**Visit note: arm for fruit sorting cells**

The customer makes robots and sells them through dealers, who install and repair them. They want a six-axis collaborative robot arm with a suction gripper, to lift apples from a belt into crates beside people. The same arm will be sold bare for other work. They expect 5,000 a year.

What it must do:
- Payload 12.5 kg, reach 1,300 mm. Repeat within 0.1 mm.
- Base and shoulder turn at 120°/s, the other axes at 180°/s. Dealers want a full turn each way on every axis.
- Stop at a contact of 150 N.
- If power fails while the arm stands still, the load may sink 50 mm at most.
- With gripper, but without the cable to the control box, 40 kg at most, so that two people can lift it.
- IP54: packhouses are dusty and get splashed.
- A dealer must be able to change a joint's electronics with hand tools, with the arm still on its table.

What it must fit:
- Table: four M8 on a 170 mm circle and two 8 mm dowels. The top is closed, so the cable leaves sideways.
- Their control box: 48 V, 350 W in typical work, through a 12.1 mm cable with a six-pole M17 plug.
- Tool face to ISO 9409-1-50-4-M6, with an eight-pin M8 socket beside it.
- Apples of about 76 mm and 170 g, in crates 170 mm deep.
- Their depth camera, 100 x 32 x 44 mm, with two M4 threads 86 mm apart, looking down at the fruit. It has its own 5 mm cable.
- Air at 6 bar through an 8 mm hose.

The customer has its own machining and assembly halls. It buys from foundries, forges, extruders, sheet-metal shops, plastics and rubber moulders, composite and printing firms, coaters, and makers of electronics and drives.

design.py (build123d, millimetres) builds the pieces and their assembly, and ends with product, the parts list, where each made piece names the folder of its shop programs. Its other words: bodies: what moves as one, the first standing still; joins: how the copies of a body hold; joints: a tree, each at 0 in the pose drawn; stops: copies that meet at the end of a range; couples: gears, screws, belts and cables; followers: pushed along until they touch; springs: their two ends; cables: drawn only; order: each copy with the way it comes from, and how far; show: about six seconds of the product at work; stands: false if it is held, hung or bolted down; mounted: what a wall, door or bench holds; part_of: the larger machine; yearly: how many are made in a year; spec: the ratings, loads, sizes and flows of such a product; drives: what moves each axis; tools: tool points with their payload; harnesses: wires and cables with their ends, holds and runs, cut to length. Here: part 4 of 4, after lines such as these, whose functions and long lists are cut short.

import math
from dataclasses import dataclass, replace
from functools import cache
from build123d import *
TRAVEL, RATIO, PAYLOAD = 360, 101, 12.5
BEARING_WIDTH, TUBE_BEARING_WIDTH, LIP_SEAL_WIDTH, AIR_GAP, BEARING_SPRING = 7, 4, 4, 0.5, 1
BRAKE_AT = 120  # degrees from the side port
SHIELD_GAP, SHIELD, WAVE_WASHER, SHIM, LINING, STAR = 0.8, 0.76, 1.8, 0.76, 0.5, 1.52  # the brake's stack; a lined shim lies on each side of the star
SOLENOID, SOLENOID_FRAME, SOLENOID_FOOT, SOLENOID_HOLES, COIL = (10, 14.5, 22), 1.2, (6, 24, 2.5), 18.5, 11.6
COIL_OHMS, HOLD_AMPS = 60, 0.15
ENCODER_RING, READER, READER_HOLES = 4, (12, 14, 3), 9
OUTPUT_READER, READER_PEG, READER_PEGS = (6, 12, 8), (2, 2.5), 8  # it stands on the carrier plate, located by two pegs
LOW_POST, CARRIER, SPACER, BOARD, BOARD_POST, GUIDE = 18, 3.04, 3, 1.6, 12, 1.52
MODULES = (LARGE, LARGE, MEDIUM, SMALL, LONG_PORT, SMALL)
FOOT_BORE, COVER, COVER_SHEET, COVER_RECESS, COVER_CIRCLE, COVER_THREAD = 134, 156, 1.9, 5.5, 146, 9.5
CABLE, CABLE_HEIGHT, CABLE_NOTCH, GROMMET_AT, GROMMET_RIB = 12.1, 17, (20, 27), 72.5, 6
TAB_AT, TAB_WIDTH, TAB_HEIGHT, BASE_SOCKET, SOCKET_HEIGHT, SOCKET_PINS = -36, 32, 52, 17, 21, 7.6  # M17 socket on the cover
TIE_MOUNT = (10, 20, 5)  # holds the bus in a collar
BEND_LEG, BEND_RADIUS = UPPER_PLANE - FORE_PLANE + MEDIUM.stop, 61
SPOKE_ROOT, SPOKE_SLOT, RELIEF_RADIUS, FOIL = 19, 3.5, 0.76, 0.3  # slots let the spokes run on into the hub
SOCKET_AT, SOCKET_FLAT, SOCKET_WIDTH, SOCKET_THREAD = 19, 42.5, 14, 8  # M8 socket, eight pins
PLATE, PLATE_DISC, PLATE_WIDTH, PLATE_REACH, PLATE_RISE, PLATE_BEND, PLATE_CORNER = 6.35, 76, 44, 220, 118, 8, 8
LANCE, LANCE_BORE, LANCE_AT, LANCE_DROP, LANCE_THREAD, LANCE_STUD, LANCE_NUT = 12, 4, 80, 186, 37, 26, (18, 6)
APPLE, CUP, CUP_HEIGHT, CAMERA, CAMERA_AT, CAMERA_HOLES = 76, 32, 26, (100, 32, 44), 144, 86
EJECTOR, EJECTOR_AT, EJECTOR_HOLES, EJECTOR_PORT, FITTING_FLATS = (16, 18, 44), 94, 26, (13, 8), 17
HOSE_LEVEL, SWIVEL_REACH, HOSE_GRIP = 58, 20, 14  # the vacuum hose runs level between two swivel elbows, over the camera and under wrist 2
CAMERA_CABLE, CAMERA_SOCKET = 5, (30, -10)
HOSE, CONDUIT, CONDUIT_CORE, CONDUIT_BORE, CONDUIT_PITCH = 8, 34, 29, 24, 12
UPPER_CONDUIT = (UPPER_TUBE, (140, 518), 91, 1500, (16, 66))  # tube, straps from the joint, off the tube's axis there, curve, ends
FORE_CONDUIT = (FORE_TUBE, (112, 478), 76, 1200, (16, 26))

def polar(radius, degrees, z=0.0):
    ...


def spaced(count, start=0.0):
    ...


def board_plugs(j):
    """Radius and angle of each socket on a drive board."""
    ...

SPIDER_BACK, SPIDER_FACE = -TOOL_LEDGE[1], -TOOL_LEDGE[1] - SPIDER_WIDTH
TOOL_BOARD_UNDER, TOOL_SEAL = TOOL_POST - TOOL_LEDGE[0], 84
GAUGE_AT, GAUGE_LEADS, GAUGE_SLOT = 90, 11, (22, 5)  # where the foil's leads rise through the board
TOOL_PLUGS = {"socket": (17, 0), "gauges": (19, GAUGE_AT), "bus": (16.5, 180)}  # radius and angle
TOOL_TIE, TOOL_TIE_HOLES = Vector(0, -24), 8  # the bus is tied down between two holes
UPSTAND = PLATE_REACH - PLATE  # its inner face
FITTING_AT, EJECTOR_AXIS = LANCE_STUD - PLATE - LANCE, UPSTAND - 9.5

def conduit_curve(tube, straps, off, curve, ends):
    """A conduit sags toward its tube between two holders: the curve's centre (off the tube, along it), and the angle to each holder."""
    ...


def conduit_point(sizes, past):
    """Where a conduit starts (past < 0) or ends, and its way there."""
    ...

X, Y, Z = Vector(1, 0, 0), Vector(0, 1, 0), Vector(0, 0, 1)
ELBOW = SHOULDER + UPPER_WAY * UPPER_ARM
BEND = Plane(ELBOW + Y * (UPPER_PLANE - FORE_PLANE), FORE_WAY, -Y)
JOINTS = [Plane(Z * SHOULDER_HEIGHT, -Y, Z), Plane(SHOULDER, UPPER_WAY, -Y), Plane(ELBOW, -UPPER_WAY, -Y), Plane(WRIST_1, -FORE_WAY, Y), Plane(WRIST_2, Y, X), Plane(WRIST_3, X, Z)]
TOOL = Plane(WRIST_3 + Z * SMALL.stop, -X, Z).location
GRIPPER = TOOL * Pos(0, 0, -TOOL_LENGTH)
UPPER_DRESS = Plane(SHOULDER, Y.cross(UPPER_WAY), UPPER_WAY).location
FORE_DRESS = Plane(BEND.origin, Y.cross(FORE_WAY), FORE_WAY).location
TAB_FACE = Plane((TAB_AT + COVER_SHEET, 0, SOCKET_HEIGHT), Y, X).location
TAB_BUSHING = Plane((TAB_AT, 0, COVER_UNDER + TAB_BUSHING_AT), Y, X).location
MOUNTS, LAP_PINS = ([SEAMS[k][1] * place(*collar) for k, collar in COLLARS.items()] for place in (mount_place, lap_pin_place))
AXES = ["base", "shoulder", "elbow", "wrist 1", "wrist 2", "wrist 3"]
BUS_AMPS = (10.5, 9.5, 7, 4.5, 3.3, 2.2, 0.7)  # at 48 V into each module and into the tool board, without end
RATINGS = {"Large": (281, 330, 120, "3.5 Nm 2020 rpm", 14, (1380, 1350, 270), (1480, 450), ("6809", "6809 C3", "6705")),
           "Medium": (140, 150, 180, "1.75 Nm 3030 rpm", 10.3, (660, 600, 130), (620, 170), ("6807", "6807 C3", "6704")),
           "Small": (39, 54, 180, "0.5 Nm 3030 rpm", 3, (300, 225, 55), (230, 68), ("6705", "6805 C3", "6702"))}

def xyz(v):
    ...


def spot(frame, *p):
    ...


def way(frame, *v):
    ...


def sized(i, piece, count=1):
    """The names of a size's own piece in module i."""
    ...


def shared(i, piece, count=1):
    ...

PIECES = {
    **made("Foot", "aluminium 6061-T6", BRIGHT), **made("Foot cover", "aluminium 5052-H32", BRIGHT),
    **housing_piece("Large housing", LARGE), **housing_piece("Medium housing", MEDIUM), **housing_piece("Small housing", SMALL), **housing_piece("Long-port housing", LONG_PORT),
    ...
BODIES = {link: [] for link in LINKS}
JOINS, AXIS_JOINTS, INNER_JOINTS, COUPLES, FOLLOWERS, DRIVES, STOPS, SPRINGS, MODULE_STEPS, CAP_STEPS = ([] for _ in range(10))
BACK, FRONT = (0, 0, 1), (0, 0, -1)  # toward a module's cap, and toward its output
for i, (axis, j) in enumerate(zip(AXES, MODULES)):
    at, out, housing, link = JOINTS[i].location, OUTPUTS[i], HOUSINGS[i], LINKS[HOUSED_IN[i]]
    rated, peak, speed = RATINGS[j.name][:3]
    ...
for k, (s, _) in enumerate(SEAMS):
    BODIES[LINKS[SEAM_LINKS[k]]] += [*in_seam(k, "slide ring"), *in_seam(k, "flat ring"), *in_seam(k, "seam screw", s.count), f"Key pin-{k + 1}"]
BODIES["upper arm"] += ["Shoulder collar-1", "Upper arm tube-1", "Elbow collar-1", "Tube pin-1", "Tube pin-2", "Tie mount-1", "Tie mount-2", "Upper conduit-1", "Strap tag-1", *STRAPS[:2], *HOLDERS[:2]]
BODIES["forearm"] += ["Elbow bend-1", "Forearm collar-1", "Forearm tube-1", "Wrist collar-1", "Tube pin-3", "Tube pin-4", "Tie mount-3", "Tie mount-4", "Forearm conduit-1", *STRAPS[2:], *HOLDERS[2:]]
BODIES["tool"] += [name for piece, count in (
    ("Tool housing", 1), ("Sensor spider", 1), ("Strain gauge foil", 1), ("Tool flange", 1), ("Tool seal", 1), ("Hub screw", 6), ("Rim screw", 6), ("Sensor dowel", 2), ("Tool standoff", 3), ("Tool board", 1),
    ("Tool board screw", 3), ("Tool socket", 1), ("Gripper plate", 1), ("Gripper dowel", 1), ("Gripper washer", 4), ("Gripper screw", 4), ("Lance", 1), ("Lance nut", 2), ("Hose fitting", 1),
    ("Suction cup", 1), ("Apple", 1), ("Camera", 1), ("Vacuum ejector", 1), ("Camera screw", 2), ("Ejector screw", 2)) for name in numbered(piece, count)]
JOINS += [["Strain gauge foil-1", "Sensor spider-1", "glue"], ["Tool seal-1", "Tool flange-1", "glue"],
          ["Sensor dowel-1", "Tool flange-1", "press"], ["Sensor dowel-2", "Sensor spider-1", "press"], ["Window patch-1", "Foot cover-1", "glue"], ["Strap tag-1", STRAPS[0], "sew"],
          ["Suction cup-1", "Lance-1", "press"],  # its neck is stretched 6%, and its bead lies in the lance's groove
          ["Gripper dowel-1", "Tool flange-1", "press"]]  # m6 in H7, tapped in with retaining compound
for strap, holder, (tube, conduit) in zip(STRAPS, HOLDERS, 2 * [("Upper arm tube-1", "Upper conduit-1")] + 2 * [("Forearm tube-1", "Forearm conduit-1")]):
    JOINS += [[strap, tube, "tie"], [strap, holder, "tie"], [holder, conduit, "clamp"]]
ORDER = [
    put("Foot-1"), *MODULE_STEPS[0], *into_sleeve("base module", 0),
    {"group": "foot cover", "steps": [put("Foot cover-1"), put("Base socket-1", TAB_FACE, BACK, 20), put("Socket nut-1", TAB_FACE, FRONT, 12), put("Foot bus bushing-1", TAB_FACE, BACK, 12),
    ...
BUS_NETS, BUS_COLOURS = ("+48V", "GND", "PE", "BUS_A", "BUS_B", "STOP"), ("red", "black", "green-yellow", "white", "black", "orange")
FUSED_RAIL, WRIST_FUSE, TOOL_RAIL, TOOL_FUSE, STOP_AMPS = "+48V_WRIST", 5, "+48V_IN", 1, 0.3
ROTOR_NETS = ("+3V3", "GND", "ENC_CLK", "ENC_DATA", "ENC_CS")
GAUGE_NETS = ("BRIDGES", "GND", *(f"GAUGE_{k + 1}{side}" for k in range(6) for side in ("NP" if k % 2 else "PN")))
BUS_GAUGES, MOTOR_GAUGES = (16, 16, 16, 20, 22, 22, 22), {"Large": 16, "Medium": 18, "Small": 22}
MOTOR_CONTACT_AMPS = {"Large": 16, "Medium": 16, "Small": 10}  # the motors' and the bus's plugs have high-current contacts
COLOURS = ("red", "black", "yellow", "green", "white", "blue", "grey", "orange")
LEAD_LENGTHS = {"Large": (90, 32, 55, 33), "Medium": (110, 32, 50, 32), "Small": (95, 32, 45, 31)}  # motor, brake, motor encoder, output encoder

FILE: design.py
BUS_LENGTHS = ((55, 280, 65), (68, 227, 65), (68, 131, 397, 102, 58), (60, 295, 382, 84, 47), (40, 169, 47), (40, 148, 47), (40, 163, 24))  # from hold to hold


def board_end(i, ref, **more):
    return {"board": sized(i, "drive board")[0], "ref": ref, **more}


def leads(name, length, after, frame, unit, start, out, row, via, plug, nets, gauge, amps):
    """The wires that a bought unit comes with, to their plug."""
    end = {"on": unit, "by": "lead", "at": spot(frame, start), "out": way(frame, out), "row": way(frame, row), "pitch": {16: 3, 18: 2.5, 22: 1.8}.get(gauge, 1)}
    return {"name": name, "after": after, "ends": {"unit": end, "plug": plug}, "runs": [["unit", length, *(spot(frame, p) for p in via), "plug"]],
            "wires": [[net, f"unit.{k + 1}", f"plug.{k + 1}", f"AWG{gauge} {'silicone' if gauge < 26 else 'PTFE'} {colour}", amps] for k, (net, colour) in enumerate(zip(nets, 2 * COLOURS))]}


def module_leads(i):
    j, at, plugs, axis = MODULES[i], JOINTS[i].location, board_plugs(MODULES[i]), AXES[i].capitalize()
    last, top, outside = sized(i, "cap standoff", j.cap_screws)[-1], j.board_top, j.notch + 4.5
    over = lambda name, height, toward: (polar(*plugs[name]) + toward) / 2 + Z * (top + height)
    window, coil = j.stack_end + j.winding - 2, polar(j.pin, BRAKE_AT) + polar(SOLENOID[1] / 2 - 2, BRAKE_AT - 90)
    reader = j.output_reader + OUTPUT_READER[0] / 2
    motor, brake, rotor, joint = LEAD_LENGTHS[j.name]
    return [
        leads(f"{axis} motor leads", motor, last, at, sized(i, "stator")[0], polar(j.stator / 2 - 2.7, j.leads_at, window), polar(1, j.leads_at), polar(1, j.leads_at + 90),
              [polar(outside, j.leads_at, j.deck + 4), polar(outside, j.leads_at, top + 6), over("motor", 23 if j.name == "Small" else 29, polar(outside - 3, j.leads_at))], board_end(i, "J3", amps=MOTOR_CONTACT_AMPS[j.name]), "UVW", MOTOR_GAUGES[j.name], RATINGS[j.name][4]),
        leads(f"{axis} brake leads", brake, last, at, shared(i, "Brake solenoid")[0], coil + Z * (j.carrier + CARRIER + SOLENOID[2]), Z, polar(1, BRAKE_AT),
              [over("brake", 23, coil)], board_end(i, "J4"), ("+48V_STOP", "BRAKE"), 26, HOLD_AMPS),
        leads(f"{axis} motor encoder leads", rotor, last, at, shared(i, "Motor encoder reader")[0], polar(j.reader + READER[0] / 2, j.reader_at, j.carrier - READER[2] / 2), polar(1, j.reader_at),
              polar(1, j.reader_at + 90), [polar(outside - 1, j.reader_at, j.carrier + 2), polar(outside - 1, j.reader_at, top + 7), over("rotor", 13, polar(outside, j.reader_at))],
              board_end(i, "J5"), ROTOR_NETS, 28, 0.02),
        leads(f"{axis} output encoder leads", joint, last, at, shared(i, "Output encoder reader")[0], polar(reader, j.output_reader_at, j.output_ring - AIR_GAP - 0.6), polar(1, j.output_reader_at), polar(1, j.output_reader_at + 90),
              [polar(reader + 9, j.output_reader_at + 6, top + 7), over("output", 12, polar(reader + 11, j.output_reader_at + 20))],
              board_end(i, "J6"), ("+3V3", "GND", "SSI_CLK", "SSI_DATA"), 28, 0.02)]


def bundle(k):
    """Half the diameter of a bus section."""
    return {16: 2.3, 20: 1.7, 22: 1.5}[BUS_GAUGES[k]]


def by_tube(i, step=None):
    """From a board's plug over the wire guide, through its grommet and out through the wire tube: the plug, and the points and holds on the way."""
    j, at, grommet = MODULES[i], JOINTS[i].location, sized(i, "grommet")[0]
    hold = {"by": grommet, "at": spot(at, 0, 0, j.guide + GUIDE / 2), "along": way(at, *BACK), "after": grommet}
    return board_end(i, "J2", fitted_in_place=j.name == "Small", **later(step)), [spot(at, polar(*j.bus_plugs[1]) / 2 + Z * (j.top - 6)), ("guide", hold), spot(at, 0, 0, j.shoulder), spot(at, 0, 0, j.stop - j.seam.length)]


def by_port(i, step=None):
    """From a board's plug down through the carrier plate's bushing, and out through the side port."""
    j, at = MODULES[i], JOINTS[i].location
    edge, mouth = X * j.bushing_at, X * (j.port - j.seam.length - 1)
    hold = {"by": sized(i, "bus bushing")[0], "at": spot(at, edge + Z * (j.carrier + CARRIER / 2)), "along": way(at, *BACK), **later(step)}
    return board_end(i, "J1", **later(step)), [spot(at, (polar(*j.bus_plugs[0]) + edge) / 2 + Z * (j.top - 7)), spot(at, edge + X + Z * (j.board_top + 10)), (f"carrier {i + 1}", hold),
                                               spot(at, edge + X * 6 + Z * (j.star + STAR + 1)), spot(at, mouth)]


def later(step):
    return {"after": step} if step else {}


def tied(n):
    return f"collar {n + 1}", {"tie": f"Tie mount-{n + 1}", "at": spot(MOUNTS[n], 0, 0, TIE_MOUNT[2] + bundle(2 + n // 2)), "along": way(MOUNTS[n], Y)}


def bus(k, after, first, second, *between):
    """Thin-walled, fine-stranded PTFE wires, which lie loose in the joints and so bear the twist; only the data wires are twisted as a pair"""
    (a, out), (b, back), lengths = first, second, iter(BUS_LENGTHS[k])
    stations, runs = [*out, *between, *back[::-1]], [["a", next(lengths)]]
    for station in stations:
        runs[-1].append(station[0] if isinstance(station, tuple) else station)
        runs += [[station[0], next(lengths)]] if isinstance(station, tuple) else []
    runs[-1].append("b")
    plug = {"amps": 13 if BUS_GAUGES[k] == 16 else 8.5, "keyed": "a pair of like sockets carries the same six nets, so either will do"}
    nets = [{3: f"{FUSED_RAIL}>+48V", 6: f"+48V>{TOOL_RAIL}"}.get(k, "+48V"), *BUS_NETS[1:5 if k == 6 else 6]]
    return {"name": f"Bus section {k + 1}", "after": after, "ends": {"a": {**a, **plug} if "board" in a else a, "b": {**b, **plug}},
            "holds": dict(station for station in stations if isinstance(station, tuple)),
            "runs": [{"via": run, "cover": "braid"} if run[0].startswith("collar") and run[-1].startswith("collar") else run for run in runs],
            "wires": [[net, f"a.{n + 1}", f"b.{n + 1}", f"AWG{BUS_GAUGES[k] if n < 3 else 26} PTFE flex {colour}", amps]
                      for n, (net, colour, amps) in enumerate(zip(nets, BUS_COLOURS, bus_amps(k)))]}


def bus_amps(k):
    return BUS_AMPS[k], BUS_AMPS[k], 0, 0.05, 0.05, STOP_AMPS


SOCKET_BACK = {"on": "Base socket-1", "by": "solder", "at": spot(TAB_FACE, 0, 0, -9), "out": [-1, 0, 0], "pins": {str(k + 1): spot(TAB_FACE, polar(SOCKET_PINS / 2, a, -9)) for k, a in enumerate(spaced(6, 30))}}
ROUND_THE_BEND = [spot(BEND.location, BEND_RADIUS * (1 - math.cos(math.radians(a))), 0, BEND_RADIUS * (1 - math.sin(math.radians(a)))) for a in (15, 45, 75)]
TOOL_TOP = TOOL_BOARD_UNDER + BOARD
FOOT_HOLD = ("tab", {"by": "Foot bus bushing-1", "at": spot(TAB_BUSHING, 0, 0, COVER_SHEET / 2), "along": [1, 0, 0]})
TOOL_WAY = [("board", {"tie": "Tool board-1", "at": spot(TOOL, TOOL_TIE + Z * (TOOL_TOP + bundle(6))), "along": way(TOOL, X)}),
            *(spot(TOOL, TOOL_TIE / 2 + polar(TOOL_TIE.length / 2 + 2, a, TOOL_TOP + rise)) for a, rise in ((-45, 5), (0, 7), (45, 8)))]
SUCTION_PORT, CUP_PORT = Vector(EJECTOR_AXIS - SWIVEL_REACH, 0, HOSE_LEVEL), Vector(LANCE_AT + SWIVEL_REACH, 0, HOSE_LEVEL)
HARNESSES = [
    *(harness for i in range(6) for harness in module_leads(i)),
    bus(0, "Foot bus bushing-1", (SOCKET_BACK, [[TAB_AT - 24, 0, SOCKET_HEIGHT + 12]]), by_tube(0, "@foot cover"), FOOT_HOLD),
    bus(1, "@shoulder module", by_port(0), by_tube(1)),
    bus(2, "Tie mount-2", by_port(1, "@upper tube"), by_port(2, "@elbow module"), tied(0), tied(1)),
    bus(3, "Tie mount-4", by_tube(2, "@forearm tube"), by_port(3, "@wrist 1 module"), *ROUND_THE_BEND, tied(2), tied(3)),
    bus(4, "@wrist 2 module", by_tube(3), by_port(4)),
    bus(5, "@wrist 3 module", by_tube(4), by_port(5)),
    bus(6, "Tool socket-1", by_tube(5, "@tool end"), ({"board": "Tool board-1", "ref": "J1"}, TOOL_WAY)),
    leads("Tool socket leads", 24, "Tool socket-1", TOOL, "Tool socket-1", Vector(SOCKET_FLAT - 7, 0, -SOCKET_AT), -X, Y, [Vector(TOOL_PLUGS["socket"][0] + 7, 0, TOOL_TOP + 12)],
          {"board": "Tool board-1", "ref": "J2"}, ("AI3", "AI2", "DI1", "DI0", "+24V", "DO1", "DO0", "GND"), 28, 1),
    leads("Strain gauge leads", 32, "Tool board-1", TOOL, "Strain gauge foil-1", polar(GAUGE_LEADS, GAUGE_AT, SPIDER_BACK + FOIL), Z, X,
          [polar(GAUGE_LEADS, GAUGE_AT, TOOL_TOP + 3), polar((GAUGE_LEADS + TOOL_PLUGS["gauges"][0]) / 2, GAUGE_AT, TOOL_TOP + 12)], {"board": "Tool board-1", "ref": "J3"}, GAUGE_NETS, 28, 0.02),
    {"name": "Robot cable", "after": "Cable grommet-1",
     "ends": {"arm": {"on": "Base socket-1", "by": "M17 6", "at": spot(TAB_FACE, 0, 0, 12), "out": [1, 0, 0]}, "box": {"by": "open", "at": [200, 30, CABLE / 2 + 0.2], "out": [-1, -0.3, 0]}},
     "holds": {"grommet": {"by": "Cable grommet-1", "at": [GROMMET_AT, 0, CABLE_HEIGHT], "along": [1, 0, 0]}},
     "runs": [["arm", 43, "grommet", 137, "box"]],  # it runs on for 6 m
     "cables": [{"kind": "3x2.5 + 3x0.25 black screened PVC cable with a twisted pair", "d": CABLE, "from": "arm", "to": "box",
                 "cores": [[net, str(n + 1), str(n + 1), f"{colour} {2.5 if n < 3 else 0.25} mm2", amps] for n, (net, colour, amps) in enumerate(zip(BUS_NETS, BUS_COLOURS, bus_amps(0)))]}]},
    {"name": "Vacuum hose", "after": "Ejector screw-2",
     "ends": {"ejector": {"on": "Vacuum ejector-1", "by": "fitting", "at": spot(GRIPPER, SUCTION_PORT), "out": way(GRIPPER, -X)},
              "cup": {"on": "Hose fitting-1", "by": "fitting", "at": spot(GRIPPER, CUP_PORT), "out": way(GRIPPER, X)}},
     "runs": [["ejector", 85, "cup"]], "cables": [{"kind": "PU hose 8x6 clear", "d": HOSE, "from": "ejector", "to": "cup"}]},
]


def in_conduit(body, frame, sizes, aside):
    (start, way_in), (end, way_out) = conduit_point(sizes, -1), conduit_point(sizes, 1)
    x, z, _ = conduit_curve(*sizes)
    return [[body, spot(frame, p + Y * aside), way(frame, v)] for p, v in ((start, way_in), (Vector(x - sizes[3], 0, z), Z), (end, way_out))]


def dressed(d, finish, aside, end):
    """From the cell's table through both conduits and over the wrist, down to a point on the gripper."""
    return {"d": d, "finish": finish, "through": [
        ["base", [222 + aside, -8, 0], [0, 0, 1]], ["base", [275 + aside, -60, 120], [0, -1, 0.4]], ["base", [216, -130 + aside, 166], [-1, -0.3, 0.5]],
        *in_conduit("upper arm", UPPER_DRESS, UPPER_CONDUIT, aside), ["upper arm", xyz(ELBOW + Vector(72, 70 + aside, 40)), [-0.4, 1, 0]], ["forearm", xyz(BEND.origin + Vector(-20, aside, 50)), [-1, 0.2, 0]],
        *in_conduit("forearm", FORE_DRESS, FORE_CONDUIT, aside),
        ["tool", spot(GRIPPER, 90, 20 - aside, 225), way(GRIPPER, 1, -0.3, -0.1)], ["tool", spot(GRIPPER, end), way(GRIPPER, -Z)]]}


# While this gripper is fitted, the controller's safety limit holds wrist 3 within 100 degrees each way of where it stands: further round, upstand and ejector can meet wrist 1.
# The ejector's air hose (its valve is in the cell's cabinet) and the camera's power and data cable lie outside the arm and can't follow a full turn:
# while they are fitted, the cell's program keeps the joints to what their loops allow, and they are only drawn
DRESS_PACK = [dressed(HOSE, "#3aa6b4 plastic", 0, Vector(EJECTOR_AXIS, 0, EJECTOR_AT + EJECTOR[2] / 2)),
              dressed(CAMERA_CABLE, "black rubber", 8, Vector(CAMERA_AT + CAMERA_SOCKET[0], CAMERA_SOCKET[1], CAMERA[2] + 10))]

product = {
    "name": "Six-axis collaborative robot arm, 1300 mm, 12.5 kg",
    "yearly": 5000,
    "pieces": PIECES,
    "bodies": BODIES,
    "joins": JOINS,
    "joints": AXIS_JOINTS + INNER_JOINTS,
    "couples": COUPLES,
    "followers": FOLLOWERS,
    "stops": STOPS,
    "springs": SPRINGS,
    "drives": DRIVES,
    "tools": [{"on": "Tool flange-1", "at": spot(GRIPPER, 0, 0, 0), "payload_kg": PAYLOAD}],
    "harnesses": HARNESSES,
    "cables": DRESS_PACK,
    "order": ORDER,
    "show": [
        {"move": {"shoulder": -22, "elbow": 4, "wrist 1": -18}, "seconds": 0.9},
        {"move": {"base": 30, "wrist 1": -40, "wrist 2": 50, "wrist 3": 50}, "seconds": 1.2},
        {"move": {"base": 100, "shoulder": -26, "elbow": 30, "wrist 1": 4, "wrist 2": 0, "wrist 3": -45}, "seconds": 1.5},
        {"move": {"shoulder": -12, "elbow": 34, "wrist 1": 22}, "seconds": 0.9},
        {"move": {"shoulder": -26, "elbow": 30, "wrist 1": 4}, "seconds": 0.7},
        {"move": {"base": 0, "shoulder": 0, "elbow": 0, "wrist 1": 0, "wrist 3": 0}, "seconds": 1.5}],
    "stands": False,
    "mounted": ["Foot-1"],
    "part_of": "fruit sorting cell",  # its table takes the four bolts
    "spec": {"grams": 33500 - 1200 + 1100,
             "volts": 48, "watts": 350, "ip": 54, "mates": [["Tool flange-1", "PCD 50"], ["Foot-1", "PCD 170"]],
             "flows": [{"of": "air", "bar": 0.8, "in": spot(GRIPPER, LANCE_AT, 0, -PLATE - LANCE_DROP - 6), "out": spot(GRIPPER, CUP_PORT - X * (HOSE_GRIP + 2)), "bore": LANCE_BORE - 0.1}],  # 0.8 bar below the room's
             "loads": [{"on": "Tool flange-1", "newtons": round(9.81 * PAYLOAD), "way": [0, 0, -1], "at": spot(GRIPPER, 0, 0, 0)},
                       {"on": "Lance-1", "newtons": 150, "way": [1, 0, 0], "at": spot(GRIPPER, LANCE_AT, 0, 10 - PLATE - LANCE_DROP)},  # the arm stops at a contact of 150 N
                       {"on": "Gripper plate-1", "newtons": 150, "way": [0, 0, 1], "at": spot(GRIPPER, UPSTAND - PLATE_BEND, 0, -PLATE)}]},
}
